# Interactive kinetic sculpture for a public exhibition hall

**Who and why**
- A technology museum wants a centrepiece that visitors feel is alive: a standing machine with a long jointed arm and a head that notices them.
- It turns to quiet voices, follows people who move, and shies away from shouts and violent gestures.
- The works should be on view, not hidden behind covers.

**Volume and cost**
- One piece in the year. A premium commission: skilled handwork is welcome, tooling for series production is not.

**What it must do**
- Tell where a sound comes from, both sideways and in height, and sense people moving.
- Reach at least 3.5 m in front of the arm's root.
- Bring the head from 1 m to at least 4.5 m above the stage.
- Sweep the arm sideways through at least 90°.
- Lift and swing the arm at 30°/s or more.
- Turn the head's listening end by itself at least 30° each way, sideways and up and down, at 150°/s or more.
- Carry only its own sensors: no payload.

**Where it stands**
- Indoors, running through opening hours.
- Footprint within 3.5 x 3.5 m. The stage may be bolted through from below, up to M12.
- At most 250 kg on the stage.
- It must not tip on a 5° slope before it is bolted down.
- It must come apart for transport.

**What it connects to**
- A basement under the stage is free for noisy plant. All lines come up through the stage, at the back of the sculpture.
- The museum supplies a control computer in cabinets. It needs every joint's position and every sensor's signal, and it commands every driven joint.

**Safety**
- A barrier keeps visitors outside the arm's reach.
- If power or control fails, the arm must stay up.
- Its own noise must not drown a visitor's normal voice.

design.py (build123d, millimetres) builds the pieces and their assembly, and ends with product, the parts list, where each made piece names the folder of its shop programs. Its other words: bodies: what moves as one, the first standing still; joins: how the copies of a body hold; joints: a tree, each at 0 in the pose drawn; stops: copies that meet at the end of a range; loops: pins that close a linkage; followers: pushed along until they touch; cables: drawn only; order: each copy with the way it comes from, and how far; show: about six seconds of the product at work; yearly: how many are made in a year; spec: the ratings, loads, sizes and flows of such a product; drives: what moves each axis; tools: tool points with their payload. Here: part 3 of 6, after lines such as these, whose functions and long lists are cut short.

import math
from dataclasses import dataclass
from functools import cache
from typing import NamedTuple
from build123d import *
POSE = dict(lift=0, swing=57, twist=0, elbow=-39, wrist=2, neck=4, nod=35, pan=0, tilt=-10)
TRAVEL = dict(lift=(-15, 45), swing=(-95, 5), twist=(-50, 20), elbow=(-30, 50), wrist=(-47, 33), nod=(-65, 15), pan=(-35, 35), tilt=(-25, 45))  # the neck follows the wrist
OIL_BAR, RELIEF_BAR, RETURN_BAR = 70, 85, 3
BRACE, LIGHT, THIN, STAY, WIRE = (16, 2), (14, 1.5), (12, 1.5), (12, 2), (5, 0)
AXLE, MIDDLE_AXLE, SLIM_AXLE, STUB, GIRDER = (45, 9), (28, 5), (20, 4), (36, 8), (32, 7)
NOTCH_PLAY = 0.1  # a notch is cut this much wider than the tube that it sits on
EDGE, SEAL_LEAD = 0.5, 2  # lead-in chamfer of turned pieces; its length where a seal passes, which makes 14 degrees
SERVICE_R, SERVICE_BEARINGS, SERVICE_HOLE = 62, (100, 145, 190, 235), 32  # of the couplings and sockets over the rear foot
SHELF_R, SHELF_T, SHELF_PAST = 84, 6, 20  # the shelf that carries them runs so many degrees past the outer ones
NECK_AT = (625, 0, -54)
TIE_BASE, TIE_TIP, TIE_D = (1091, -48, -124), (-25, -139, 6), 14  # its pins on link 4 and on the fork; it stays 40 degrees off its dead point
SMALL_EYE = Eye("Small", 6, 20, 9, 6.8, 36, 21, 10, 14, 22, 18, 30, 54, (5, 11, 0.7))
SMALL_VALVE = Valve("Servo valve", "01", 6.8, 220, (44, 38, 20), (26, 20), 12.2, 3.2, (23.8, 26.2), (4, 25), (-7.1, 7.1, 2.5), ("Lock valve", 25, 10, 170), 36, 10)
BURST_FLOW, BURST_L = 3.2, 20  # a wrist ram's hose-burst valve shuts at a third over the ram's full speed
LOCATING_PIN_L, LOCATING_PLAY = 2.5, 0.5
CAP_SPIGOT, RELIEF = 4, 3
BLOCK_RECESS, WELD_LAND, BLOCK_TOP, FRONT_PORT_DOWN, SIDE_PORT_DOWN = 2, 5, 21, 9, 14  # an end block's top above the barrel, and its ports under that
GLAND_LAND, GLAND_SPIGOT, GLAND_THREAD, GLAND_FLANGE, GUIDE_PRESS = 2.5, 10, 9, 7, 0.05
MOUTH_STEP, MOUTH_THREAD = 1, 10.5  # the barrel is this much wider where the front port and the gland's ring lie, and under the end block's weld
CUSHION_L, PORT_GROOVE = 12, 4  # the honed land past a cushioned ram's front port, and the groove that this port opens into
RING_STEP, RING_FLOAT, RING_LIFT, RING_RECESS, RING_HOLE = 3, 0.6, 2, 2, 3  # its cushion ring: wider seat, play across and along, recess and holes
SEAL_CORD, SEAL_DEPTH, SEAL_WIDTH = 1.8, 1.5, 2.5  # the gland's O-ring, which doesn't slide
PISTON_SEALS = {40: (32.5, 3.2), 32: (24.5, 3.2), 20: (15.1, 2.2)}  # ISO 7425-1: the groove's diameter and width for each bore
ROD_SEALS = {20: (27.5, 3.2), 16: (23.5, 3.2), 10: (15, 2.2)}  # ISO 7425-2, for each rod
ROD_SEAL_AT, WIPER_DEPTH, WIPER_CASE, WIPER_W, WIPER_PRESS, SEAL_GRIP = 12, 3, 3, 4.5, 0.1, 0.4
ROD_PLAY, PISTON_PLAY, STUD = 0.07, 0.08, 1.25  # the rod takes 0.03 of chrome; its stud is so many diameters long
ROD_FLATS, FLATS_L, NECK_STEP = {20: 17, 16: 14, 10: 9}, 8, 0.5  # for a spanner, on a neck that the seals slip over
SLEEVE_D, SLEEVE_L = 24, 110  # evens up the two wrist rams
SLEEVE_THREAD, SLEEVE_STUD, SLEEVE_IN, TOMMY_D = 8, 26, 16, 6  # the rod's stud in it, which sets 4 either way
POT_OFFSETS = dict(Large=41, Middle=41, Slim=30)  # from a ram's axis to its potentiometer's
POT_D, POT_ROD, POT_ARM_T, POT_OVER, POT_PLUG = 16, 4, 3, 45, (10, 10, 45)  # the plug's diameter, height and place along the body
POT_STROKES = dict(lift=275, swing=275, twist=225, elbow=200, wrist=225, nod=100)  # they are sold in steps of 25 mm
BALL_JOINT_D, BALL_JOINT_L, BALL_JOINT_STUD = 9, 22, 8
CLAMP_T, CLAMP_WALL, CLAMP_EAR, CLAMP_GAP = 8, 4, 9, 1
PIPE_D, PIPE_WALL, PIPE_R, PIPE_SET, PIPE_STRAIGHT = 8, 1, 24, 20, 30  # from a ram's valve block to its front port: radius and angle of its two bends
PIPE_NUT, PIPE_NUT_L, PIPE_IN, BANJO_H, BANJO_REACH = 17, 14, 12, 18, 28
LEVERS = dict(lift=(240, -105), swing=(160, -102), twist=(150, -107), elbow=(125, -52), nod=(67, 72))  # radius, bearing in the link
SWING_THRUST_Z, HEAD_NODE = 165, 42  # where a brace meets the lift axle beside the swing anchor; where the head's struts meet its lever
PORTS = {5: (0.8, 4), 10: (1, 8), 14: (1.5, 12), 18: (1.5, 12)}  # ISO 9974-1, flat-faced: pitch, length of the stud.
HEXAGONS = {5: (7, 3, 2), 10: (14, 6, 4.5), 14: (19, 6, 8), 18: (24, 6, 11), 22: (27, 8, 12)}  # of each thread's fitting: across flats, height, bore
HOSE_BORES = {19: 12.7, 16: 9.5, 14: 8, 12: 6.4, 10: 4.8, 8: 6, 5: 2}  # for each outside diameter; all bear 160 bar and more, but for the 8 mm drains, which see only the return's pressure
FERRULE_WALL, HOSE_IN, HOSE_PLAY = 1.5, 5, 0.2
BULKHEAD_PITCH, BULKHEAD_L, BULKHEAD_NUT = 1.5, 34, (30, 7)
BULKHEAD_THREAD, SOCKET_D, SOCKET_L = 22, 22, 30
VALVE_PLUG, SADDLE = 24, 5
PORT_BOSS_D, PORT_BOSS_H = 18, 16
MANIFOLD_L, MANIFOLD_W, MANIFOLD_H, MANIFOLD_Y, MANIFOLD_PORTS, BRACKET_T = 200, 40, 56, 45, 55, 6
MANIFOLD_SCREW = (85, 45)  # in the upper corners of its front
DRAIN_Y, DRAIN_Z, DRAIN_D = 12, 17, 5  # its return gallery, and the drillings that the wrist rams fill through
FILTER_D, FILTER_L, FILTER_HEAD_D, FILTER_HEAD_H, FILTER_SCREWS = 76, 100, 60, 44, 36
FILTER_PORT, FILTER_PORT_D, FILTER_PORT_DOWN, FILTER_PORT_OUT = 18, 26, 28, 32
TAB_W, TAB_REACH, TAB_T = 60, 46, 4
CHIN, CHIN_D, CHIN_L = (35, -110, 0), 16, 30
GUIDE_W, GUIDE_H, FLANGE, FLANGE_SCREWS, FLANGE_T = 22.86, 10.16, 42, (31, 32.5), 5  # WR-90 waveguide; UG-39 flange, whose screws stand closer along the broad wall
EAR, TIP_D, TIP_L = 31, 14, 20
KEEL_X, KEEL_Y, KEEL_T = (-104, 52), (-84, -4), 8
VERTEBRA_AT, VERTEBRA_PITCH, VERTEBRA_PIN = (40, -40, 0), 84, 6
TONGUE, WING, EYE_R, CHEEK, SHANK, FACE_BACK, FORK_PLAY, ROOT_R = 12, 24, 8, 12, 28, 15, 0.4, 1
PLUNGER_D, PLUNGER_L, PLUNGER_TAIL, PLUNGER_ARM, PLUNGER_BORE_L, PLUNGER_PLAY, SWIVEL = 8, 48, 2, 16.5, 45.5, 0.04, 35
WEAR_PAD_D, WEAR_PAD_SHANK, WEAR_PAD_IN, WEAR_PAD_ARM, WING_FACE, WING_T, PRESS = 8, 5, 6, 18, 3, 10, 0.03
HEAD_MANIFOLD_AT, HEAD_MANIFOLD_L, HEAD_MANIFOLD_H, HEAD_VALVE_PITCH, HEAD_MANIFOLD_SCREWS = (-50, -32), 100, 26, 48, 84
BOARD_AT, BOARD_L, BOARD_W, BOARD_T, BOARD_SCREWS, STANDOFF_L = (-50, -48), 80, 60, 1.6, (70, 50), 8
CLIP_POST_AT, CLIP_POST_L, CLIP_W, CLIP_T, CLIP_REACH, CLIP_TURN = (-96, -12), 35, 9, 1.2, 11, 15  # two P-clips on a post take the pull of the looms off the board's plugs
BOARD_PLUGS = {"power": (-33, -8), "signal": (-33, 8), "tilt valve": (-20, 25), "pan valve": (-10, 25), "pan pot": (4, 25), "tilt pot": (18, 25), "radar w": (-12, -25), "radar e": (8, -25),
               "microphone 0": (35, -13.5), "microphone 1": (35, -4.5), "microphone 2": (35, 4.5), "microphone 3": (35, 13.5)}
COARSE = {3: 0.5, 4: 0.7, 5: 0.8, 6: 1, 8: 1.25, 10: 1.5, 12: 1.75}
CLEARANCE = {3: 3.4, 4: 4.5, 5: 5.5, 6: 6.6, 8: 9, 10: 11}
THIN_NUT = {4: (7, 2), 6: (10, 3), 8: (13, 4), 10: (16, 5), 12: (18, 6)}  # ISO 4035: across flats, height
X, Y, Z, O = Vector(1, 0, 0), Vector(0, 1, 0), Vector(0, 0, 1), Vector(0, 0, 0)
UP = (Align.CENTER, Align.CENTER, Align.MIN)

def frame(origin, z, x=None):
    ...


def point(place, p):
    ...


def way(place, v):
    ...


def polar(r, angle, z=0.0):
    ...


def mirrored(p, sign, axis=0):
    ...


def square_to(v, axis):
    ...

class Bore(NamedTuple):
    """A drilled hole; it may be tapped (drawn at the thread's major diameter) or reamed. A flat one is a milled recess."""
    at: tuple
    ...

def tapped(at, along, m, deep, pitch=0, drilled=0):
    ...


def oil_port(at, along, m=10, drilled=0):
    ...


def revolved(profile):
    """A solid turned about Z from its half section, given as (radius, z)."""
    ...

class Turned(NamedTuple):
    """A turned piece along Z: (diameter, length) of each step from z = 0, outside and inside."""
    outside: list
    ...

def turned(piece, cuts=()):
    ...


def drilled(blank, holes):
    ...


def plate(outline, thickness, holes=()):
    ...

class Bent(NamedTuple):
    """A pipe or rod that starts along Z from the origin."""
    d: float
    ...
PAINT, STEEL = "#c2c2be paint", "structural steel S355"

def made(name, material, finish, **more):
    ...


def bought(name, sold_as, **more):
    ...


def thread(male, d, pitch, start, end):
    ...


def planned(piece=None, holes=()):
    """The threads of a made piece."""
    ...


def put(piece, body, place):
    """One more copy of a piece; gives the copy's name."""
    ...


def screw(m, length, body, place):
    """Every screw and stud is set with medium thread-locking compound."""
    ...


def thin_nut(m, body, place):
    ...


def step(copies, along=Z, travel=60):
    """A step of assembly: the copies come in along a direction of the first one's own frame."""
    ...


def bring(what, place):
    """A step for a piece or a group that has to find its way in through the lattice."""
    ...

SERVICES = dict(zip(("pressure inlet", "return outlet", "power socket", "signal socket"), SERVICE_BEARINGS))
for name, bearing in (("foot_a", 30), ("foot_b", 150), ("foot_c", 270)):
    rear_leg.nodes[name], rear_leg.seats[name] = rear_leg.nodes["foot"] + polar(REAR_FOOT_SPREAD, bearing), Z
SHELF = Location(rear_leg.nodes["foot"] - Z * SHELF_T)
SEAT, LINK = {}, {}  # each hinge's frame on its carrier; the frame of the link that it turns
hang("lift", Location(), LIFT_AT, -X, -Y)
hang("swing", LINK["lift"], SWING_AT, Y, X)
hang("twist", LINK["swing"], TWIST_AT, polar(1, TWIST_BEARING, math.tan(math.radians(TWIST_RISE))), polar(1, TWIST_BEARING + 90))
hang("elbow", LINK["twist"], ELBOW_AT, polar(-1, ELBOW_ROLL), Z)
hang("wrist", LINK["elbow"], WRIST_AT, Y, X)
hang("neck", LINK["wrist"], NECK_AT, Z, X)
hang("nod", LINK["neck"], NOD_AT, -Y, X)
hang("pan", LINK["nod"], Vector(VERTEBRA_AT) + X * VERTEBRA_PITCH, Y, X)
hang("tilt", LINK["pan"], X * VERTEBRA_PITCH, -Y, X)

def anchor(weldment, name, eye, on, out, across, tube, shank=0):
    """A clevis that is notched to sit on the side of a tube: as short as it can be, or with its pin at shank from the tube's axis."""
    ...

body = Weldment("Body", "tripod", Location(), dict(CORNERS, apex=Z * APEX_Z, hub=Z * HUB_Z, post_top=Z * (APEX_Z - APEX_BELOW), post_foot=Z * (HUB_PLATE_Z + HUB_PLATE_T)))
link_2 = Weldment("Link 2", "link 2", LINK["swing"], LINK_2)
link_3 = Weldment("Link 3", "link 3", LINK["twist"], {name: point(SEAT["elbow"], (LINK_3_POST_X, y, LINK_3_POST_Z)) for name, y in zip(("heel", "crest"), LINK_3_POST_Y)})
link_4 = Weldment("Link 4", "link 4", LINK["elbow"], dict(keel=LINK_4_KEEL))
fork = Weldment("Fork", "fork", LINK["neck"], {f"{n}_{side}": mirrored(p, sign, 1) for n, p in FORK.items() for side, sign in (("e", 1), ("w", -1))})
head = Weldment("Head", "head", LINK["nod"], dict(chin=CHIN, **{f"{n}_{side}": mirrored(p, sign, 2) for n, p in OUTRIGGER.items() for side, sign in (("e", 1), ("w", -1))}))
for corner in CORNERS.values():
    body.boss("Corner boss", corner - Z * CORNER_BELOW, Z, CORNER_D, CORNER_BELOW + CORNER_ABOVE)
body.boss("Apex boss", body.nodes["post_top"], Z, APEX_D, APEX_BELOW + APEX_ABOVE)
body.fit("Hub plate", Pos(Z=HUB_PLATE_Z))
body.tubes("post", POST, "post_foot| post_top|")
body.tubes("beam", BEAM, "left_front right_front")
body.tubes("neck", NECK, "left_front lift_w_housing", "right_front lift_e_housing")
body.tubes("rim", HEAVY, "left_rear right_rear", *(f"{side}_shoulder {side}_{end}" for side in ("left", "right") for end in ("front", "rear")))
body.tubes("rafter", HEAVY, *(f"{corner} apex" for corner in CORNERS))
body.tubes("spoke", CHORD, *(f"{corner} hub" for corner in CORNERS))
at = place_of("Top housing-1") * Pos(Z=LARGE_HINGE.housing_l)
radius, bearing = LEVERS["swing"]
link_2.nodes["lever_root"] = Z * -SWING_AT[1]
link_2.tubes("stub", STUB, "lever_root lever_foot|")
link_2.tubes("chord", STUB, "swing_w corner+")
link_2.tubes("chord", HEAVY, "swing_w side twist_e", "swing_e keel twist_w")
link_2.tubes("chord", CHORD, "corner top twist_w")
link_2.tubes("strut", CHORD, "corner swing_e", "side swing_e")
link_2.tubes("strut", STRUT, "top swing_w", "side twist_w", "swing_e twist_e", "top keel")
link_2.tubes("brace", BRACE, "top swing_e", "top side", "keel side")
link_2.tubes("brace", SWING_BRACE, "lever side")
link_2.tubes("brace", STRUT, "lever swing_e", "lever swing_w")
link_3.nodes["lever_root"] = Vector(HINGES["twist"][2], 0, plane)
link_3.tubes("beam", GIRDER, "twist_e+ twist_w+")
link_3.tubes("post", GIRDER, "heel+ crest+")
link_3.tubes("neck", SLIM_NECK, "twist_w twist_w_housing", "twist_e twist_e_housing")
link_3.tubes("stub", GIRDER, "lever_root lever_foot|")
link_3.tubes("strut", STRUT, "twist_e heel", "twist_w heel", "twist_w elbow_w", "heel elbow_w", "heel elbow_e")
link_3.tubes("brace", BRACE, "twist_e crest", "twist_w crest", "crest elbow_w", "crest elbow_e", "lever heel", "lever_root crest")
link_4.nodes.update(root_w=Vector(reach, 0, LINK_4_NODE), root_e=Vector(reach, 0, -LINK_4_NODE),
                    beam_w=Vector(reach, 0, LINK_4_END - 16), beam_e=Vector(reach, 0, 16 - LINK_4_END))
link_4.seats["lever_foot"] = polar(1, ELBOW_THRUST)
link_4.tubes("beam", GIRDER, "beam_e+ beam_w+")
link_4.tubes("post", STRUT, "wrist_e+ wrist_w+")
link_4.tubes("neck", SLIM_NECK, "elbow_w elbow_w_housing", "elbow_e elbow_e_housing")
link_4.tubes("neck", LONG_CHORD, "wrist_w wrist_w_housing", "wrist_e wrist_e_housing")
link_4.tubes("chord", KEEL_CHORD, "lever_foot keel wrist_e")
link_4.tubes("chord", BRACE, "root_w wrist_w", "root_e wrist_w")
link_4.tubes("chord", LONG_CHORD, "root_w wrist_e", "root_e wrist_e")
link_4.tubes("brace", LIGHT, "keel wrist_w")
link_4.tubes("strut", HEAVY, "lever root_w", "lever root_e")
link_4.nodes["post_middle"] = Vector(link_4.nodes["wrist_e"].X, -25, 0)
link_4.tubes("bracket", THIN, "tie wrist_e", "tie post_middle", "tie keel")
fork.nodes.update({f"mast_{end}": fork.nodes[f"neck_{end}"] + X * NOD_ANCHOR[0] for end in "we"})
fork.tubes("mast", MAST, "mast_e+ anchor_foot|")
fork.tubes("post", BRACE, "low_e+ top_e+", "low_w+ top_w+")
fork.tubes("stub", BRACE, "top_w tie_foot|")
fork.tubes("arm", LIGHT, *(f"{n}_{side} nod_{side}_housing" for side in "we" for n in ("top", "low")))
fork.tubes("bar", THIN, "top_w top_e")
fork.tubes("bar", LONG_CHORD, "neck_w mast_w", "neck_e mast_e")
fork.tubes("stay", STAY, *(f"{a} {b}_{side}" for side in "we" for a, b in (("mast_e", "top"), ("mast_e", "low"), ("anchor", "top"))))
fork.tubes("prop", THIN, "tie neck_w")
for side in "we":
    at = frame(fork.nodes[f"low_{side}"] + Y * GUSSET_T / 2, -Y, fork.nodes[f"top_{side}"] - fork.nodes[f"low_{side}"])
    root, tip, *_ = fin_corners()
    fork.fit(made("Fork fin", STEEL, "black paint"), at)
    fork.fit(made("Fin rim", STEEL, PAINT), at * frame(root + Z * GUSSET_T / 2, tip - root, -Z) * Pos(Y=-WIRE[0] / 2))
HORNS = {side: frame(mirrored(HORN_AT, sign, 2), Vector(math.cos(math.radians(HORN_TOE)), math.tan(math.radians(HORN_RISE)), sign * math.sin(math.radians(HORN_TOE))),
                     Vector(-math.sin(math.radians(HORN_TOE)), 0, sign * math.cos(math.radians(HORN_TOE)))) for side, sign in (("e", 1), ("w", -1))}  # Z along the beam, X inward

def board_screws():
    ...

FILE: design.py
KEEL_DOWELS = [Vector(VERTEBRA_AT) + Vector(-(WEAR_PAD_D + PLUNGER_D) / 2, s * WEAR_PAD_ARM) for s in (-1, 1)]  # the first vertebra's wear pads bear on them
KEEL_HOLES = [tapped((*VERTEBRA_AT[:2], KEEL_T), -Z, 5, KEEL_T + 2.5), *(Bore(tuple(p + Z * KEEL_T), (0, 0, -1), PLUNGER_D - PRESS, KEEL_T + 2, reamed=True) for p in KEEL_DOWELS),
              *(tapped((BOARD_AT[0] + p.X, BOARD_AT[1] + p.Y, KEEL_T), -Z, 3, KEEL_T + 1.5) for p in board_screws()), tapped((*CLIP_POST_AT, KEEL_T), -Z, 4, KEEL_T + 2),
              *(Bore((HEAD_MANIFOLD_AT[0] + s * HEAD_MANIFOLD_SCREWS / 2, HEAD_MANIFOLD_AT[1] - 6, KEEL_T), (0, 0, -1), CLEARANCE[4], KEEL_T + 1) for s in (-1, 1))]


def keel_outline():
    with BuildSketch() as outline:
        with Locations((KEEL_X[0], KEEL_Y[0])):
            RectangleRounded(KEEL_X[1] - 0.5 - KEEL_X[0], KEEL_Y[1] - KEEL_Y[0], 8, align=Align.MIN)
        Circle((SLIM_AXLE[0] + NOTCH_PLAY) / 2, mode=Mode.SUBTRACT)
    return outline.sketch


radius, bearing = LEVERS["nod"]
anchor(head, "head_lever", SMALL_EYE, O, polar(1, bearing), Z, SLIM_AXLE, radius)
head.nodes["lever"] = polar(HEAD_NODE, bearing)
head.boss(made("Chin boss", STEEL, PAINT), head.nodes["chin"] - Y * CHIN_L / 2, Y, CHIN_D, CHIN_L)
for side, horn in HORNS.items():
    head.boss(made("Tip boss", STEEL, PAINT), point(horn, (EAR, 0, -FLANGE_T - TIP_L)), way(horn, Z), TIP_D, TIP_L)
    head.nodes[f"tip_{side}"] = point(horn, (EAR, 0, -FLANGE_T - TIP_L / 2))
head.tubes("post", THIN, "nod_w root_w+", "nod_e root_e+")
head.tubes("strut", THIN, "lever nod_w", "lever nod_e", "chin nod_w", "chin nod_e")
for side, hand in (("w", "left"), ("e", "right")):
    head.tubes(f"{hand} rod", WIRE, *(" ".join(n if n in ("lever", "chin") else f"{n}_{side}" for n in rod.split())
                                      for rod in ("lever o1 tip", "root o2 tip", "chin o3 tip", "o2 lever", "root o3", "chin o1", "o1 o2", "o2 o3", "o3 o1", "root o1")))
head.fit(made("Keel plate", STEEL, PAINT, threads=planned(holes=KEEL_HOLES)), Pos(Z=TONGUE / 2))


# ---------------------------------------------------------------- valves, fittings, filters

HOSE, NYLON, LEAD = "black rubber", "#e6e2d6 plastic", "dark grey plastic"
LINES = {  # name: diameter, sheath, and the ends that it joins (with a colon, the second end of a tee or filter)
    "pressure riser": (19, HOSE, "pressure inlet", "main filter"),
    "pressure to lift": (16, HOSE, "main filter:", "lift P"),
    "pressure to swing": (16, HOSE, "lift P:", "swing P"),
    "pressure to twist": (16, HOSE, "swing P:", "twist P"),
    "pressure along link 2": (14, HOSE, "twist P:", "link 2 filter:"),
    "pressure to link 3": (14, HOSE, "link 2 filter", "second link 3 filter:"),
    "between the filters": (14, HOSE, "second link 3 filter", "first link 3 filter"),
    "pressure to elbow": (14, HOSE, "first link 3 filter:", "elbow P"),
    "pressure to wrist": (12, HOSE, "elbow P:", "wrist P"),
    "pressure to nod": (10, HOSE, "wrist P:", "nod P"),
    "pressure to head": (5, HOSE, "nod P:", "head P"),
    "return riser": (19, HOSE, "return outlet", "return filter"),
    "return from lift": (16, HOSE, "return filter:", "lift T"),
    "return from swing": (16, HOSE, "lift T:", "swing T"),
    "return from twist": (16, HOSE, "swing T:", "twist T"),
    "return from elbow": (14, HOSE, "twist T:", "elbow T"),
    "return from wrist": (12, HOSE, "elbow T:", "wrist T"),
    "return from nod": (10, HOSE, "wrist T:", "nod T"),
    "return from head": (5, HOSE, "nod T:", "head T"),
    "left wrist drain": (8, NYLON, "wrist top w", "left wrist rear"),
    "right wrist drain": (8, NYLON, "wrist top e", "right wrist rear"),
    "right wrist pull": (12, HOSE, "wrist end e", "right wrist front"),
    "left wrist pull": (12, HOSE, "wrist end w", "left wrist front"),
    **{f"{axis} line {side}": (5, NYLON, f"{axis} {side}", f"{axis} piston {side}") for axis in ("pan", "tilt") for side in "ab"},
    **{f"{lead} lead": (2 if "microphone" in lead else 3, LEAD, f"board {lead}", lead) for lead in BOARD_PLUGS if lead not in ("power", "signal")}}
HOSE_AT = {end: d for d, _, *ends in LINES.values() for end in ends}  # every fitting takes its size from its hose
FITTINGS, FITTING_TIPS = {}, {}  # each fitting and plug: its body, and the place and direction of each of its ends


def valve_screws(v):
    return [Vector(sx * v.screws[0] / 2, sy * v.screws[1] / 2) for sx in (-1, 1) for sy in (-1, 1)]


def valve_face(v, place, depths):
    """The four screw holes, the hole for the locating pin, then the ports A, B, P and T, each as deep as given."""
    ports, (m, length), down = [X * -1, X, Y, Y * -1], v.screw, tuple(way(place, -Z))
    return [*(tapped(point(place, p), down, m, length - v.body[2] + 2) for p in valve_screws(v)), Bore(tuple(point(place, v.pin[:2])), down, v.pin[2], LOCATING_PIN_L + LOCATING_PLAY),
            *(Bore(tuple(point(place, p * v.circle / 2)), down, v.port, deep) for p, deep in zip(ports, depths))]


def valve_body(v, height):
    """With the holes of its four screws, and the locating pin under it."""
    with BuildPart() as part:
        with BuildSketch():
            RectangleRounded(*v.body[:2], 3)
            with Locations(valve_screws(v)):
                Circle(CLEARANCE[v.screw[0]] / 2, mode=Mode.SUBTRACT)
        extrude(amount=height)
        with Locations((*v.pin[:2], -LOCATING_PIN_L)):
            Cylinder((v.pin[2] - LOCATING_PLAY) / 2, LOCATING_PIN_L, align=UP)
    return part.part


def lock_valve(v):
    """A lock and a shock cartridge stand out of each end."""
    _, height, flats, _ = v.lock
    blank = valve_body(v, height)
    with BuildPart() as part:
        add(blank)
        with BuildSketch(Plane.YZ.shift_origin(Z * height / 2)):
            with GridLocations(v.body[1] / 2, 0, 2, 1):
                RegularPolygon(flats / 2, 6, major_radius=False, rotation=30)
        extrude(amount=v.body[0] / 2 + 0.8 * flats, both=True)
        with Locations(valve_screws(v)):
            Cylinder(CLEARANCE[v.screw[0]] / 2, height, align=UP, mode=Mode.SUBTRACT)
        with PolarLocations(v.circle / 2, 4):
            Cylinder(v.port / 2, height, align=UP, mode=Mode.SUBTRACT)
        with Locations((*v.pin[:2], height)):
            Cylinder(v.pin[2] / 2, 2 * (LOCATING_PIN_L + LOCATING_PLAY), mode=Mode.SUBTRACT)
    return part.part


def servo_valve(v):
    height, (cap_d, cap_h) = v.body[2], v.cap
    blank = valve_body(v, height)
    with BuildPart() as part:
        add(blank)
        with Locations((0, 0, height)):  # torque motor cap
            Cylinder(cap_d / 2, cap_h, align=UP)
        fillet(part.edges().sort_by(Axis.Z)[-1], 4)
        with Locations(frame((0, 0, height + cap_h / 2 - 1), Y)):  # keyed plug
            Cylinder(6, VALVE_PLUG, align=UP)
        with PolarLocations(v.circle / 2, 4):
            Cylinder(v.port / 2, 8, align=UP, mode=Mode.SUBTRACT)
    return part.part


def valve(v, axis, body, place, locked=True):
    """The lock valves seat without a leak as soon as P falls, and hold the arm where it is. On the ram's side of them the shock valves
    let the oil out at the relief pressure and fill the other chamber from T, so that a sudden stop ends in a short slip."""
    (m, length), steps = v.screw, []
    if locked:
        name, height, _, grams = v.lock
        sold_as = f"sandwich plate ISO 10372 size {v.size}: lock valves in A and B, piloted from P, and {RELIEF_BAR} bar shock valves with make-up checks to T; with O-rings"
        steps.append(step(put(bought(name, sold_as, material="aluminium 6061-T6", finish="aluminium", grams=grams), body, place), travel=8))
        place, length = place * Pos(Z=height), length + height
    sold_as = f"two-stage servo valve ISO 10372 size {v.size}, {v.flow:g} L/min at 70 bar, 40 mA, with O-rings and plug"
    copy = put(bought(v.name, sold_as, material="aluminium 6061-T6", finish="aluminium", grams=v.grams), body, place)
    screws = [screw(m, length, body, place * Pos(p + Z * v.body[2])) for p in valve_screws(v)]
    FITTING_TIPS[f"{axis} valve"] = body, [(point(place, (0, VALVE_PLUG, v.body[2] + v.cap[1] / 2 - 1)), way(place, Y))]
    return [*steps, step(copy, travel=20), step(screws, travel=length + 10)]


def plugs(m, body, places):
    """They close a gallery's drilled ends, with thread sealant."""
    return step([put(bought(f"Set screw M{m}x{m}", f"ISO4026 M{m}x{m}"), body, place) for place in places], travel=m + 8)


class Fitting(NamedTuple):
    """A stud with a hose end, straight or angled, or a tee with two."""
    thread: float
    pitch: float
    stud: float
    hoses: tuple
    angled: bool

    def ends(self):
        """Where each hose end starts, which way it points, and its length."""
        high = HEXAGONS[self.thread][1]
        if not self.angled:
            return [(Z * high, Z, self.hoses[0] + 6)]
        return [(Z * (high + self.hoses[0] / 2 + 3), out, self.hoses[0] + 14) for out in (-X, X)[:len(self.hoses)]]


def stud_and_hexagon(m, stud):
    flats, high, _ = HEXAGONS[m]
    with BuildPart() as part:
        with BuildSketch():
            RegularPolygon(flats / 2, 6, major_radius=False)
        extrude(amount=high)
        with Locations((0, 0, -stud)):
            Cylinder(m / 2, stud, align=UP)
    return part.part


def fitting_shape(f):
    blank, (_, high, bore), ends = stud_and_hexagon(f.thread, f.stud), HEXAGONS[f.thread], f.ends()
    with BuildPart() as part:
        add(blank)
        if f.angled:
            Cylinder(f.thread / 2 + 1, ends[0][0].Z, align=UP)
        for d, (start, out, length) in zip(f.hoses, ends):
            with Locations(frame(start, out)):
                Cylinder(d / 2 + FERRULE_WALL, length, align=UP)
        if f.angled:
            with Locations(ends[0][0]):
                Box(f.thread + 3, *[f.hoses[0] + 2 * FERRULE_WALL + 1] * 2)
        for d, (start, out, length) in zip(f.hoses, ends):
            with Locations(frame(start + out * length, -out)):
                Cylinder((d + HOSE_PLAY) / 2, HOSE_IN + 1, align=UP, mode=Mode.SUBTRACT)
                Cylinder(HOSE_BORES[d] / 2, length, align=UP, mode=Mode.SUBTRACT)
        with Locations((0, 0, -f.stud)):
            Cylinder(bore / 2, f.stud + ends[0][0].Z, align=UP, mode=Mode.SUBTRACT)
    return part.part


def fitting(label, m, body, place, tee=False, bulkhead=False, elbow=False):
    hoses = tuple(HOSE_AT[end] for end in (label, label + ":")[:1 + tee])
    f = Fitting(m, *((BULKHEAD_PITCH, BULKHEAD_L) if bulkhead else PORTS[m]), hoses, tee or elbow)
    form = "tee" if tee else "elbow" if elbow else "fitting"
    piece = "Hose coupling" if bulkhead else f"Hose {form} M{m} for {' and '.join(map(str, hoses))}"
    kind = "bulkhead union ISO 8434-1, 24 degree cone below," if bulkhead else f"{'adjustable ' * f.angled}stud {form} with sealing ring,"
    sold_as = f"{kind} M{m}x{f.pitch:g}, 210 bar, with crimp ends for hose of {' and '.join(f'{HOSE_BORES[d]:g}' for d in hoses)} bore"
    FITTINGS[piece] = f
    copy = put(bought(piece, sold_as, material="steel C45", finish="zinc steel", threads=[thread(True, m, f.pitch, O, Z * -f.stud)]), body, place)
    FITTING_TIPS[label] = body, [(point(place, start + out * (length - HOSE_IN)), way(place, out)) for start, out, length in f.ends()]
    return step(copy, travel=f.stud + 8)


def make_cable_socket():
    """The looms are wired into its upper end; the cabinet's plug goes into the lower one, and its ring onto the thread."""
    blank = stud_and_hexagon(BULKHEAD_THREAD, BULKHEAD_L)
    with BuildPart() as part:
        add(blank)
        with Locations((0, 0, HEXAGONS[BULKHEAD_THREAD][1])):
            Cylinder(SOCKET_D / 2, SOCKET_L, align=UP)
        with BuildSketch(Plane.XY.offset(-BULKHEAD_L)):
            Circle(BULKHEAD_THREAD / 2 - 2)
            with Locations((BULKHEAD_THREAD / 2 - 2, 0)):  # key
                Rectangle(3, 2, mode=Mode.SUBTRACT)
        extrude(amount=10, mode=Mode.SUBTRACT)
    return part.part


def service(label, bearing):
    """It stands through the shelf and is held by a nut, which leaves 21 of thread for what comes from below."""
    at, m = SHELF * Pos(polar(SERVICE_R, bearing, SHELF_T)), BULKHEAD_THREAD
    if label in HOSE_AT:
        through = fitting(label, m, "tripod", at, bulkhead=True)
    else:
        sold_as = f"bulkhead socket M{m}x{BULKHEAD_PITCH:g}, 37 poles, keyed, with cable gland"
        through = step(put(bought("Cable socket", sold_as, material="steel C45", finish="zinc steel", threads=[thread(True, m, BULKHEAD_PITCH, O, Z * -BULKHEAD_L)]), "tripod", at), travel=BULKHEAD_L + 8)
        FITTING_TIPS[label] = "tripod", [(point(at, Z * (HEXAGONS[m][1] + SOCKET_L)), Z)]
    nut = bought(f"Bulkhead nut M{m}", f"bulkhead lock nut M{m}x{BULKHEAD_PITCH:g}", material="steel C45", finish="zinc steel", threads=[thread(False, m, BULKHEAD_PITCH, O, Z * BULKHEAD_NUT[1])])
    return [through, {"put": [put(nut, "tripod", at * Pos(Z=-SHELF_T - BULKHEAD_NUT[1]))], "path": [(0, 0, -BULKHEAD_L + SHELF_T - 1), tuple(polar(50, bearing))]}]


def make_oil_filter():
    """Hangs under z = 0, by either pair of its four tapped holes."""
    with BuildPart() as part:
        with Locations((0, 0, -FILTER_HEAD_H - FILTER_L)):
            Cylinder(FILTER_D / 2, FILTER_L, align=UP)
        fillet(part.edges().sort_by(Axis.Z)[0], 18)
        chamfer(part.edges().sort_by(Axis.Z)[-1], 5)
        with Locations((0, 0, -FILTER_HEAD_H)):
            Cylinder(FILTER_HEAD_D / 2, FILTER_HEAD_H, align=UP)
        with Locations((0, 0, -FILTER_PORT_DOWN)):
            Cylinder(FILTER_PORT_D / 2, 2 * FILTER_PORT_OUT, rotation=(0, 90, 0))
            Cylinder(FILTER_PORT / 2, 2 * FILTER_PORT_OUT, rotation=(0, 90, 0), mode=Mode.SUBTRACT)
        with Locations((0, 0, -FILTER_HEAD_H - FILTER_L - 8)):
            Cylinder(8, 8, align=UP)
        with PolarLocations(FILTER_SCREWS / 2, 4):
            Cylinder(3, 2 * 13, mode=Mode.SUBTRACT)
    return part.part


def filter_tab_outline():
    with BuildSketch() as outline:
        with Locations((0, -TAB_REACH)):
            Rectangle(TAB_W, TAB_REACH + 14, align=(Align.CENTER, Align.MIN))
        fillet(outline.vertices().group_by(Axis.Y)[-1], 10)
        with GridLocations(FILTER_SCREWS, 0, 2, 1):
            Circle(CLEARANCE[6] / 2, mode=Mode.SUBTRACT)
    return outline.sketch


FILTER_STEPS = {}


def oil_filter(label, weldment, a, b, share, toward, up, turn=0):
    """A filter under a tab on the side of the tube a-b. Its ports lie along the tube, or are turned across it."""
    start, end = weldment.nodes[a], weldment.nodes[b]
    u = (end - start).normalized()
    top = square_to(Vector(up), u)
    out = top.cross(u) * math.copysign(1, top.cross(u).dot(Vector(toward)))
    tab = frame(start + (end - start) * share + out * (weldment.between(a, b).d / 2 + TAB_REACH) - top * TAB_T / 2, top, out.cross(top))
    weldment.fit(made("Filter tab", STEEL, PAINT), tab)
    at, (pitch, stud) = weldment.place * tab * Rot(0, 0, turn), PORTS[FILTER_PORT]
    ports = [frame((s * FILTER_PORT_OUT, 0, -FILTER_PORT_DOWN), X * s, Y) for s in (-1, 1)]
    holes = [*(thread(False, 6, 1, polar(FILTER_SCREWS / 2, 90 * k), polar(FILTER_SCREWS / 2, 90 * k, -13)) for k in range(4)),
             *(thread(False, FILTER_PORT, pitch, point(port, O), point(port, Z * -(stud + 2 * pitch))) for port in ports)]
    copy = put(bought("Oil filter", "pressure filter 5 micron, 100 bar, ports M18x1.5", material="aluminium 6061-T6", finish="#8e9092 paint", grams=1100, threads=holes), weldment.body, at)
    piping = [fitting(name, FILTER_PORT, weldment.body, at * port) for name, port in zip((label, label + ":"), ports)]
    FITTING_TIPS[label][1].extend(FITTING_TIPS.pop(label + ":")[1])
    screws = [screw(6, 16, weldment.body, weldment.place * tab * Pos(s * FILTER_SCREWS / 2, 0, TAB_T)) for s in (-1, 1)]
    FILTER_STEPS.setdefault(weldment.title, []).extend([{"group": label.capitalize(), "steps": [step(copy), *piping]}, bring("@" + label.capitalize(), at), step(screws, travel=20)])


oil_filter("main filter", body, "right_shoulder", "right_front", 0.62, X, Z)
oil_filter("return filter", body, "left_shoulder", "left_front", 0.5, X, Z)
oil_filter("link 2 filter", link_2, "top", "twist_w", 0.7, -Y, Z)
oil_filter("first link 3 filter", link_3, "twist_e", "twist_w", 0.48, X, Y, 90)  # these two stand side by side, and a loop of hose joins them
oil_filter("second link 3 filter", link_3, "twist_e", "twist_w", 0.7, X, Y, 90)
SERVICE_STEPS = [s for label, bearing in SERVICES.items() for s in service(label, bearing)]

# The elbow manifold stands over link 3's axle and feeds the two wrist rams. X along it, Y forward, Z up.
MANIFOLD = SEAT["elbow"] * frame((0, MANIFOLD_Y, 0), Y, Z)
MANIFOLD_VALVE = frame((0, -MANIFOLD_W / 2, MANIFOLD_H / 2), -Y, X)


def elbow_manifold_holes():
    """A and B run to the two ends. The outer ports on top drain the rams' idle chambers into T."""
    mid, half, side = MANIFOLD_H / 2, MANIFOLD_L / 2, SMALL_VALVE.circle / 2
    holes = valve_face(SMALL_VALVE, MANIFOLD_VALVE, [MANIFOLD_W / 2 + 1] * 3 + [MANIFOLD_W - 10])
    for s in (-1, 1):
        drain = (s * MANIFOLD_PORTS, DRAIN_Y, MANIFOLD_H)
        holes += [oil_port((s * half, 0, mid), X * -s), Bore((s * half, 0, mid), (-s, 0, 0), 8, half - side - 1)]
        holes += [oil_port(drain, -Z), Bore(drain, (0, 0, -1), DRAIN_D, MANIFOLD_H - DRAIN_Z), tapped((s * half, DRAIN_Y, DRAIN_Z), X * -s, 10, 13, drilled=half - 1)]
        holes.append(Bore((s * MANIFOLD_SCREW[0], MANIFOLD_W / 2, MANIFOLD_SCREW[1]), (0, -1, 0), CLEARANCE[4], MANIFOLD_W + 1))
    return holes + [oil_port((0, 0, MANIFOLD_H), -Z), Bore((0, 0, MANIFOLD_H), (0, 0, -1), 5, mid - side + 0.5), oil_port((0, MANIFOLD_W / 2, mid - side), -Y)]


def block(length, width, height, holes):
    with BuildPart() as part:
        Box(length, width, height, align=UP)
    return drilled(part.part, holes)


BRACKET_HOLE = tapped((0, MANIFOLD_Y + MANIFOLD_SCREW[1], BRACKET_T), -Z, 4, BRACKET_T + 2)

def manifold_bracket_outline():
    """Y up from the axle's centre; it stands against the manifold's back."""
    with BuildSketch() as outline:
        Rectangle(30, MANIFOLD_Y + MANIFOLD_H, align=(Align.CENTER, Align.MIN))
        fillet(outline.vertices().group_by(Axis.Y)[-1], 8)
        with Locations((0, -8)):
            Rectangle(30, 8, align=(Align.CENTER, Align.MIN))
    return outline.sketch


MANIFOLD = MANIFOLD * Pos(Y=MANIFOLD_W / 2 - MIDDLE_AXLE[0] / 2)
for s in (-1, 1):
    link_3.fit(made("Manifold bracket", STEEL, PAINT, threads=planned(holes=[BRACKET_HOLE])), MANIFOLD * frame((s * MANIFOLD_SCREW[0], -MANIFOLD_W / 2, -MANIFOLD_Y), -Y, X))
at = LINK["twist"] * MANIFOLD
manifold = put(made("Elbow manifold", "aluminium 6061-T6", "aluminium", threads=planned(holes=elbow_manifold_holes())), "link 3", at)
MANIFOLD_STEPS = [{"group": "Wrist valve gear", "steps": [
    step(manifold), *valve(SMALL_VALVE, "wrist", "link 3", at * MANIFOLD_VALVE),
    *(plugs(10, "link 3", [at * frame((s * MANIFOLD_L / 2, DRAIN_Y, DRAIN_Z), X * s)]) for s in (-1, 1)),
    fitting("wrist P", 10, "link 3", at * frame(Z * MANIFOLD_H, Z, Y), tee=True),
    fitting("wrist T", 10, "link 3", at * frame((0, MANIFOLD_W / 2, (MANIFOLD_H - SMALL_VALVE.circle) / 2), Y, X), tee=True),
    *(fitting(f"wrist top {side}", 10, "link 3", at * Pos(s * MANIFOLD_PORTS, DRAIN_Y, MANIFOLD_H)) for side, s in (("w", 1), ("e", -1))),
    *(fitting(f"wrist end {side}", 10, "link 3", at * frame((s * MANIFOLD_L / 2, 0, MANIFOLD_H / 2), X * s, Y), elbow=True) for side, s in (("w", 1), ("e", -1)))]},
    bring("@Wrist valve gear", at),
    step([screw(4, 50, "link 3", at * frame((s * MANIFOLD_SCREW[0], MANIFOLD_W / 2, MANIFOLD_SCREW[1]), Y)) for s in (-1, 1)], travel=55)]


# ---------------------------------------------------------------- rams
# A ram's frame: Z from the base pin toward the rod's pin, X along both pins.

def eye_reach(eye):
    """From a pin to the face that its rod end is screwed into."""
    return eye.length - eye.screwed_in


def base_reach(eye):
    """At a ram's base, where it hardly swings in its clevis, the rod end goes in further."""
    return eye.length - eye.base_in


def weld_zone(r):
    """The end block's weld may shrink the barrel this far: the fillet and twice the wall. The bore is relieved there, and only the piston's tail goes in."""
    return BLOCK_RECESS + WELD_LAND + r.od - r.bore


def piston_length(r):
    return weld_zone(r) + r.piston


def chamber(r):
    """Where the oil space begins and ends."""
    start = base_reach(r.eye) + r.valve.block_l - BLOCK_RECESS
    return start, start + piston_length(r) + r.stroke


def gland_in(r):
    return r.nose + GLAND_SPIGOT + GLAND_THREAD + RELIEF


def cushion_land():
    """With a lead-in for the seal at each end."""
    return CUSHION_L + 2 * SEAL_LEAD


def port_out(r):
    """The front port lies this far past the oil space, over the gland's nose; in a cushioned ram it lies behind the cushion's land. The barrel is wider than the piston there, and no seal runs over it."""
    return -cushion_land() - PORT_GROOVE / 2 if r.cushioned else r.valve.port / 2 + EDGE


def eye_hole(at, along, eye, reach=0):
    pitch, deep = COARSE[eye.pin], eye.length - (reach or eye_reach(eye))
    return tapped(at, along, eye.pin, deep + 2 * pitch, drilled=deep + 4 * pitch)


def stud(r):
    """The rod's thread in the piston, and the relief behind it."""
    return round(STUD * r.eye.pin), min(2 * COARSE[r.eye.pin], RELIEF)


def barrel(r):
    """The boss is welded on first; then it is honed from both ends, and last the end block is welded on, over the relief."""
    m, pitch = r.gland_thread
    bore_l, wide, honed = piston_length(r) + r.stroke, r.bore + MOUTH_STEP, r.piston + r.stroke
    length, port = bore_l + gland_in(r), Bore((0, r.od / 2, bore_l + port_out(r)), (0, -1, 0), r.valve.port, (r.od - r.bore) / 2 + 1)
    track = [(wide, weld_zone(r)), (r.bore, honed)]
    if r.cushioned:
        track = [(r.bore + RING_STEP, weld_zone(r)), (r.bore, honed - PORT_GROOVE - cushion_land()), (wide, PORT_GROOVE), (r.bore, cushion_land())]
    return Turned([(r.od, length)], [*track, (wide, gland_in(r) - MOUTH_THREAD - RELIEF), (m + 0.3, RELIEF), (m, MOUTH_THREAD)],
                  [(False, m, pitch, length, length - MOUTH_THREAD)], [port], sealed=(r.bore, wide))


def gland(r):
    """Outside: nose, O-ring, thread, flange. Inside: the rod's guide, its seal and its wiper. Where nose and guide are a bush of their own, the seal goes in unbent before it."""
    (m, pitch), (groove, width), wide, nose = r.gland_thread, ROD_SEALS[r.rod], r.bore + MOUTH_STEP, 0 if r.bushed else r.nose
    length, spigot = gland_in(r) - r.nose + nose + GLAND_FLANGE, wide - 0.06
    spanner = [Bore((s * (r.od / 2 - 3), 0, length), (0, 0, -1), 3, 3) for s in (-1, 1)]
    guide = [(groove, ROD_SEAL_AT + width)] if r.bushed else [(r.rod, nose + ROD_SEAL_AT), (groove, width)]
    return Turned([*[(r.bore - 4, nose)] * bool(nose), (spigot, GLAND_LAND), (wide - 2 * SEAL_DEPTH, SEAL_WIDTH), (spigot, GLAND_SPIGOT - GLAND_LAND - SEAL_WIDTH),
                   (m, GLAND_THREAD), (round(m - 1.5 * pitch, 1), RELIEF), (r.od, GLAND_FLANGE)],
                  [*guide, (r.rod, length - nose - ROD_SEAL_AT - width - WIPER_W), (r.rod + 2 * WIPER_DEPTH, WIPER_W)],
                  [(True, m, pitch, nose + GLAND_SPIGOT, nose + GLAND_SPIGOT + GLAND_THREAD)], spanner, sealed=(groove,) * r.bushed)


def guide_bush(r):
    """Pressed into the gland as far as its flange, where its end closes the seal's groove."""
    return Turned([(r.bore - 2, r.nose), (ROD_SEALS[r.rod][0] + GUIDE_PRESS, ROD_SEAL_AT)], [(r.rod, r.nose + ROD_SEAL_AT)])


def front_land(r):
    """A cushioned piston runs on past its front port, and the oil ahead of it has to pass back along this land."""
    return cushion_land() + PORT_GROOVE + SEAL_LEAD + EDGE if r.cushioned else (r.piston - PISTON_SEALS[r.bore][1]) / 2


def piston(r):
    """Its tail bottoms on the end block. The rod's hole is blind, so that no oil passes along the thread. A pin spanner takes it by two holes in its back."""
    (groove, width), d, pitch = PISTON_SEALS[r.bore], r.bore - PISTON_PLAY, COARSE[r.eye.pin]
    spanner = [Bore((s * r.bore * 0.35, 0, weld_zone(r)), (0, 0, 1), r.bore / 8, 3) for s in (-1, 1)]
    return Turned([(r.bore / 2 - PISTON_PLAY, weld_zone(r)), (d, r.piston - width - front_land(r)), (groove, width), (d, front_land(r))],
                  holes=[tapped((0, 0, piston_length(r)), -Z, r.eye.pin, sum(stud(r)) + 1.6 * pitch, drilled=sum(stud(r)) + 3.2 * pitch), *spanner])


def gallery(r, d):
    """How far off the axis the end block's drilling of this diameter opens into the barrel: beside the piston's tail, or inside the cushion ring's recess."""
    return r.bore / 4 + 1 if r.cushioned else (r.bore - d) / 2 - 1


def cushion_ring(r):
    """It floats in the relief and centres on the piston's tail. Coming in, the oil presses it onto the end block, which shuts its holes, and has to pass along the tail; going out, it lifts."""
    d, length, recess = r.bore + RING_STEP - RING_FLOAT, weld_zone(r) - RING_LIFT, 2 * gallery(r, r.valve.port) + r.valve.port + 1
    holes = [Bore(tuple(polar((recess + r.bore + 2) / 4, 90 * k, length)), (0, 0, -1), RING_HOLE, length + 1) for k in range(4)]
    return Turned([(d, length)], [(recess, RING_RECESS), (r.bore / 2, length - RING_RECESS)], holes=holes)


def sliding_seal(seat, track, width):
    """A seal with its back on the diameter seat, and its crown drawn into the track that it presses on."""
    crown = track / 2 + math.copysign(SEAL_GRIP, track - seat)
    heel = track / 2 - math.copysign(SEAL_GRIP, track - seat)
    return revolved([(seat / 2, 0.2), (heel, 0.2), (crown, width / 3), (crown, width * 2 / 3), (heel, width - 0.2), (seat / 2, width - 0.2)])


def piston_seal(bore):
    groove, width = PISTON_SEALS[bore]
    return sliding_seal(groove, bore, width)


def rod_seal(d):
    groove, width = ROD_SEALS[d]
    return sliding_seal(groove, d, width)


def wiper(d):
    """Its case is pressed into the gland's mouth, and its lip ends flush with it."""
    r, case = d / 2, d / 2 + WIPER_DEPTH + WIPER_PRESS / 2
    return revolved([(r + 0.6, 0), (case, 0), (case, WIPER_CASE), (r + 1.2, WIPER_CASE), (r + 0.5, WIPER_W), (r - SEAL_GRIP, WIPER_W), (r - SEAL_GRIP, WIPER_W - 1)])


def rod(r, length, sleeved=False):
    """The stud goes into the piston. The far end has a neck with two flats, and takes a rod end, or has a stud for the sleeve."""
    m, pitch, (threaded, relief), d = r.eye.pin, COARSE[r.eye.pin], stud(r), r.rod - ROD_PLAY
    steps, threads, end = [(m, threaded), (round(m - 1.5 * pitch, 1), relief), (d, length - FLATS_L), (r.rod - NECK_STEP, FLATS_L)], [(True, m, pitch, 0, threaded)], threaded + relief + length
    if not sleeved:
        return Turned(steps, (), threads, [eye_hole(Z * end, -Z, r.eye)], sealed=(d,))
    m, pitch = SLEEVE_THREAD, COARSE[SLEEVE_THREAD]
    return Turned([*steps, (round(m - 1.5 * pitch, 1), 2 * pitch), (m, SLEEVE_STUD - 2 * pitch)], (), [*threads, (True, m, pitch, end + SLEEVE_STUD, end + 2 * pitch)], sealed=(d,))


def flats_at(r, length):
    return sum(stud(r)) + length - FLATS_L


def piston_rod(r, length, sleeved):
    blank = turned(rod(r, length, sleeved))
    with BuildPart() as part:
        add(blank)
        with Locations((0, 0, flats_at(r, length))), GridLocations(ROD_FLATS[r.rod] + r.rod, 0, 2, 1):
            Box(r.rod, r.rod, FLATS_L, align=UP, mode=Mode.SUBTRACT)
    return part.part


def sleeve():
    """Tapped at both ends, with a lock nut at each; a tommy bar turns it."""
    deep = SLEEVE_STUD - THIN_NUT[SLEEVE_THREAD][1]
    return Turned([(SLEEVE_D, SLEEVE_L)], holes=[tapped(O, Z, SLEEVE_THREAD, deep + 2), eye_hole(Z * SLEEVE_L, -Z, SMALL_EYE), Bore((SLEEVE_D / 2, 0, SLEEVE_L / 2), (-1, 0, 0), TOMMY_D, SLEEVE_D + 1)])


def rod_end(eye):
    with BuildPart() as part:
        Cylinder(eye.head / 2, eye.rim, rotation=(0, 90, 0))
        Cylinder(eye.pin / 2 + 2, eye.width, rotation=(0, 90, 0))
        Cylinder(eye.pin / 2, eye.length, align=UP)
        Cylinder(eye.pin / 2 + 0.01, eye.width, rotation=(0, 90, 0), mode=Mode.SUBTRACT)
    return part.part


def end_block_box(r, with_valve=True):
    """The block that closes a barrel, takes its rod end and carries its valve. Z along the ram from its back, Y up."""
    half = r.od / 2 + WELD_LAND
    return Vector(-half, -half, 0), Vector(half, r.od / 2 + BLOCK_TOP if with_valve else half, r.valve.block_l)


def end_block_top(r, with_valve=True):
    """The middle of the valve's face, which is milled and drilled after the block is welded on; without a valve, the one port."""
    _, top, length = end_block_box(r, with_valve)[1]
    return frame((0, top, length / 2 if with_valve else length - 2 * WELD_LAND), Y, Z)


def end_block_ports(r):
    """B comes out in front over the barrel, P and T at the sides."""
    half, top, length = end_block_box(r)[1]
    return {"B": frame((0, top - FRONT_PORT_DOWN, length), Z, X), **{port: frame((s * half, top - SIDE_PORT_DOWN, length / 2), X * s, Z) for port, s in (("P", 1), ("T", -1))}}


def end_block_holes(r, with_valve=True):
    """Port A goes down to a gallery that opens into the barrel, inside the one seam."""
    v, face, (half, top, length) = r.valve, end_block_top(r, with_valve), end_block_box(r, with_valve)[1]
    way_d = v.port if with_valve else DRAIN_D
    off, to_a = gallery(r, way_d), length - point(face, X * -v.circle / 2 * with_valve).Z
    holes = [Bore((0, 0, length), (0, 0, -1), r.od + 2 * NOTCH_PLAY, BLOCK_RECESS, flat=True), Bore((0, off, length), (0, 0, -1), way_d, to_a + 1), eye_hole(O, Z, r.eye, base_reach(r.eye))]
    if not with_valve:
        return [*holes, oil_port(point(face, O), -Y)]
    ports = end_block_ports(r)
    return [*holes, *valve_face(v, face, [top - off + 1, FRONT_PORT_DOWN + 1, SIDE_PORT_DOWN + 1, SIDE_PORT_DOWN + 1]),
            oil_port(point(ports["B"], O), -Z, drilled=(length - v.circle) / 2), *(oil_port(point(ports[port], O), way(ports[port], -Z), v.tee, half - v.circle / 2) for port in "PT")]


def end_block(r, with_valve=True):
    low, high = end_block_box(r, with_valve)
    with BuildPart() as part:
        with Locations(low):
            Box(*(high - low), align=Align.MIN)
    return drilled(part.part, end_block_holes(r, with_valve))


def port_boss(r):
    """z = 0 lies SADDLE under the barrel's top."""
    top = SADDLE + PORT_BOSS_H
    seat = Bore((-PORT_BOSS_D, 0, SADDLE - r.od / 2), (1, 0, 0), r.od + NOTCH_PLAY, 2 * PORT_BOSS_D)
    return Turned([(PORT_BOSS_D, top)], holes=[oil_port((0, 0, top), -Z), Bore((0, 0, top), (0, 0, -1), r.valve.port, top), seat])


def pot_arm_outline(r):
    with BuildSketch() as outline:
        with Locations((POT_OFFSETS[r.name] / 2, 0)):
            SlotCenterToCenter(POT_OFFSETS[r.name], 12)
        Circle(r.eye.pin)
        Circle(r.eye.pin / 2 + 0.3, mode=Mode.SUBTRACT)
    return outline.sketch


def pot_arm_holes(r, thickness=POT_ARM_T):
    return [tapped((POT_OFFSETS[r.name], 0, thickness), -Z, POT_ROD, thickness + 2)]


def clamp_depth(rod_d):
    return rod_d / 2 + CLAMP_WALL


def clamp_screws(rod_d):
    """On the back of the cap, which lies toward -X."""
    return [Vector(-clamp_depth(rod_d), s * (rod_d + CLAMP_EAR) / 2, CLAMP_T / 2) for s in (-1, 1)]


def clamp_outline(rod_d, reach=0):
    """Half of a clamp on a piston rod: the cap, or the half that reaches out to the potentiometer. A gap stays between the two."""
    with BuildSketch() as outline:
        with Locations((CLAMP_GAP / 2, 0)):
            Rectangle(clamp_depth(rod_d) - CLAMP_GAP / 2, rod_d + 2 * CLAMP_EAR, align=(Align.MIN, Align.CENTER))
        if reach:
            with Locations(((reach + clamp_depth(rod_d)) / 2, 0)):
                SlotCenterToCenter(reach - clamp_depth(rod_d), 12)
        Circle((rod_d - ROD_PLAY) / 2, mode=Mode.SUBTRACT)
    return outline.sketch


def clamp_holes(r):
    return [*pot_arm_holes(r, CLAMP_T), *(tapped((CLAMP_GAP / 2, p.Y, p.Z), X, 4, clamp_depth(r.rod) + 1) for p in clamp_screws(r.rod))]


def cap_holes(rod_d):
    return [Bore(tuple(mirrored(p, -1)), (-1, 0, 0), CLEARANCE[4], clamp_depth(rod_d) + 1) for p in clamp_screws(rod_d)]


def pot_clamp(r):
    return plate(clamp_outline(r.rod, POT_OFFSETS[r.name]), CLAMP_T, clamp_holes(r))


def pot_length(joint):
    """Of its body, and of its shaft."""
    return POT_STROKES[joint] + POT_OVER


def pot_body(joint):
    """With a stud at its back, like the one on its shaft."""
    plug_d, plug_h, plug_z = POT_PLUG
    with BuildPart() as part:
        Cylinder(POT_D / 2, pot_length(joint), align=UP)
        with Locations((0, 0, -BALL_JOINT_STUD)):
            Cylinder(POT_ROD / 2, BALL_JOINT_STUD, align=UP)
        with Locations(frame(Z * plug_z, X)):
            Cylinder(plug_d / 2, POT_D / 2 + plug_h, align=UP)
        with Locations((0, 0, 5)):
            Cylinder(POT_ROD / 2 + 0.05, pot_length(joint), align=UP, mode=Mode.SUBTRACT)
    return part.part


def make_ball_joint():
    """Its ball stud goes into an arm at z = 0, its socket onto a potentiometer."""
    flats, _ = THIN_NUT[POT_ROD]
    with BuildPart() as part:
        with BuildSketch():
            RegularPolygon(flats / 2, 6, major_radius=False)
        extrude(amount=3)
        Cylinder(POT_ROD / 2, 2 * BALL_JOINT_STUD)
        with Locations((0, 0, 5)):
            Cylinder(BALL_JOINT_D / 2, BALL_JOINT_L - 5, align=UP)
        chamfer(part.edges().sort_by(Axis.Z)[-1], 1)
        with Locations((0, 0, BALL_JOINT_L - BALL_JOINT_STUD - 2)):
            Cylinder(POT_ROD / 2, BALL_JOINT_STUD + 2, align=UP, mode=Mode.SUBTRACT)
    return part.part


def pipe_nut(blank, place):
    """Adds a cutting ring's nut to a fitting, with its mouth at the place and the pipe's way in along -Z."""
    with BuildPart() as part:
        add(blank)
        with BuildSketch(Plane(place)):
            RegularPolygon(PIPE_NUT / 2, 6, major_radius=False)
        extrude(amount=-PIPE_NUT_L)
        with Locations(place):
            Cylinder(PIPE_D / 2, 2 * PIPE_IN, mode=Mode.SUBTRACT)
            Cylinder(PIPE_D / 2 - PIPE_WALL, 2 * BANJO_REACH, mode=Mode.SUBTRACT)
    return part.part


COUPLING_L = HEXAGONS[10][1] + 2 + PIPE_NUT_L


def make_pipe_coupling():
    hexagon = stud_and_hexagon(10, PORTS[10][1])
    with BuildPart() as part:
        add(hexagon)
        Cylinder(PIPE_D / 2 + 2, COUPLING_L - PIPE_NUT_L, align=UP)
        Cylinder(PIPE_D / 2 - PIPE_WALL, 2 * COUPLING_L, mode=Mode.SUBTRACT)
    return pipe_nut(part.part, Pos(Z=COUPLING_L))


def make_banjo():
    """It stands on z = 0 and takes its pipe along X. The oil passes round the bolt in a groove."""
    with BuildPart() as part:
        Cylinder(PORT_BOSS_D / 2, BANJO_H, align=UP)
        with Locations(frame(Z * BANJO_H / 2, X)):
            Cylinder(PIPE_D / 2 + 2, BANJO_REACH - PIPE_NUT_L, align=UP)
        Cylinder(5.1, BANJO_H, align=UP, mode=Mode.SUBTRACT)
        with Locations(Z * BANJO_H / 2):
            Cylinder(7, BANJO_H / 2, mode=Mode.SUBTRACT)
    return pipe_nut(part.part, frame((BANJO_REACH, 0, BANJO_H / 2), X, Y))


def make_banjo_bolt():
    stud_l, bore = PORTS[10][1] + BANJO_H, HEXAGONS[10][2]
    blank = stud_and_hexagon(10, stud_l)
    with BuildPart() as part:
        add(blank)
        with Locations((0, 0, -stud_l)):
            Cylinder(DRAIN_D / 2, stud_l - 3, align=UP, mode=Mode.SUBTRACT)
        with Locations((0, 0, -BANJO_H / 2)):
            Cylinder(bore / 2, 10, rotation=(0, 90, 0), mode=Mode.SUBTRACT)
    return part.part


def make_burst_valve():
    """It goes into a ram's port, and has the same port in its top."""
    bore, stud_l = HEXAGONS[10][2], PORTS[10][1]
    with BuildPart() as part:
        with BuildSketch():
            RegularPolygon(PIPE_NUT / 2, 6, major_radius=False)
        extrude(amount=BURST_L)
        Cylinder(5, 2 * stud_l)
        Cylinder(bore / 2, 2 * BURST_L, mode=Mode.SUBTRACT)
    return drilled(part.part, [oil_port(Z * BURST_L, -Z)])


def pipe(r):
    """From port B to the banjo, which stands higher. The set between its two straights takes up what the two ports differ by."""
    rise = PORT_BOSS_H + BANJO_H / 2 - BLOCK_TOP + FRONT_PORT_DOWN
    length = piston_length(r) + r.stroke + port_out(r) - BLOCK_RECESS - COUPLING_L - BANJO_REACH + 2 * PIPE_IN
    angle = math.radians(PIPE_SET)
    slant = (rise - 2 * PIPE_R * (1 - math.cos(angle))) / math.sin(angle)
    first = length - 2 * PIPE_R * math.sin(angle) - slant * math.cos(angle) - PIPE_STRAIGHT
    return Bent(PIPE_D, PIPE_WALL, PIPE_R, first, [(PIPE_SET, slant), (-PIPE_SET, PIPE_STRAIGHT)])


def round_bar(d, length):
    with BuildPart() as part:
        Cylinder(d / 2, length, align=UP)
    return part.part


class Drive(NamedTuple):
    """The piston that works an axis: its slide, its barrel and itself, its lesser area, its lever, and its stroke at an angle of the axis."""
    slide: str
    by: list
    area: float
    lever: float
    stroke: callable


RODS, GLANDS, RAM_STEPS, BARREL_FRAMES, JOINTS, LOOPS = {}, {}, {}, {}, [], []
CARRIER = dict(lift="tripod", swing="link 1", twist="link 2", elbow="link 3", wrist="link 4", neck="link 5", nod="fork", pan="head", tilt="vertebra")
MOVED = dict(zip(CARRIER, [*list(CARRIER.values())[1:], "stalk"]))


def node(weldment, name):
    return point(weldment.place, weldment.nodes[name])


def bearing_of(v):
    return math.degrees(math.atan2(v.Y, v.X))


def tie_linkage(wrist):
    """The neck's and the tie rod's turn at a turn of the wrist: a crossed four-bar, worked out in link 5's plane."""
    def angles(turn):
        base, neck = point(SEAT["wrist"].inverse(), TIE_BASE).rotate(Axis.Z, -POSE["wrist"] - turn), Vector(NECK_AT[:2])
        to_base, arm = Vector(base.X, base.Y) - neck, math.hypot(*TIE_TIP[:2])
        crank = bearing_of(to_base) % 360 + math.degrees(math.acos((to_base.length ** 2 + arm ** 2 - TIE_L ** 2) / (2 * arm * to_base.length)))
        return Vector(crank, bearing_of(polar(arm, crank) - to_base) + turn)
    return tuple(angles(wrist) - angles(0))[:2]


TIE_L = (node(fork, "tie_pin") - node(link_4, "tie_pin")).length
TRAVEL["neck"], TIE_TRAVEL = zip(*map(tie_linkage, TRAVEL["wrist"]))
for joint in CARRIER:
    JOINTS.append({"name": joint, "type": "hinge", "on": CARRIER[joint], "moves": MOVED[joint], "at": tuple(point(LINK[joint], O)), "axis": tuple(way(LINK[joint], Z)), "range": TRAVEL[joint]})


def rod_ends(eye, at, span, owners, links, reaches, pins):
    """A rod end at each end of a ram or rod, with its lock nut at the reach, and the pins that hold them in their clevises: the steps for both."""
    screwing, pinning = [], []
    for owner, link, reach, pin_at, way_in in zip(owners, links, reaches, (at, at * Pos(Z=span) * Rot(180, 0, 0)), pins):
        sold_as = f"male rod end M{eye.pin} ISO 12240-4 K"
        rod_eye = put(bought(f"{eye.name} rod end", sold_as, material="steel C45", finish="zinc steel", threads=[thread(True, eye.pin, COARSE[eye.pin], Z * eye.length, Z * (eye.length - eye.thread))]), owner, pin_at)
        screwing += [step(thin_nut(eye.pin, owner, pin_at * Pos(Z=reach - THIN_NUT[eye.pin][1])), -Z, 12), step(rod_eye, -Z, eye.length - reach + 12)]
        pin_at *= frame(X * -way_in * (eye.clevis_d / 2 + 0.15 + eye.clip[2] + 0.05 + 3), X * way_in, Z)
        pin = put(made(f"{eye.name} clevis pin", "alloy steel 42CrMo4", "blackened steel"), link, pin_at)
        clip = put(bought(f"Clip {eye.clip[0]}", f"DIN6799 {eye.clip[0]}"), link, pin_at * Pos(Z=3.025) * Rot(0, 0, 180))
        pinning.append([step(pin, travel=eye.clevis_d + 8), step(clip, -X, 14)])
    return screwing, pinning
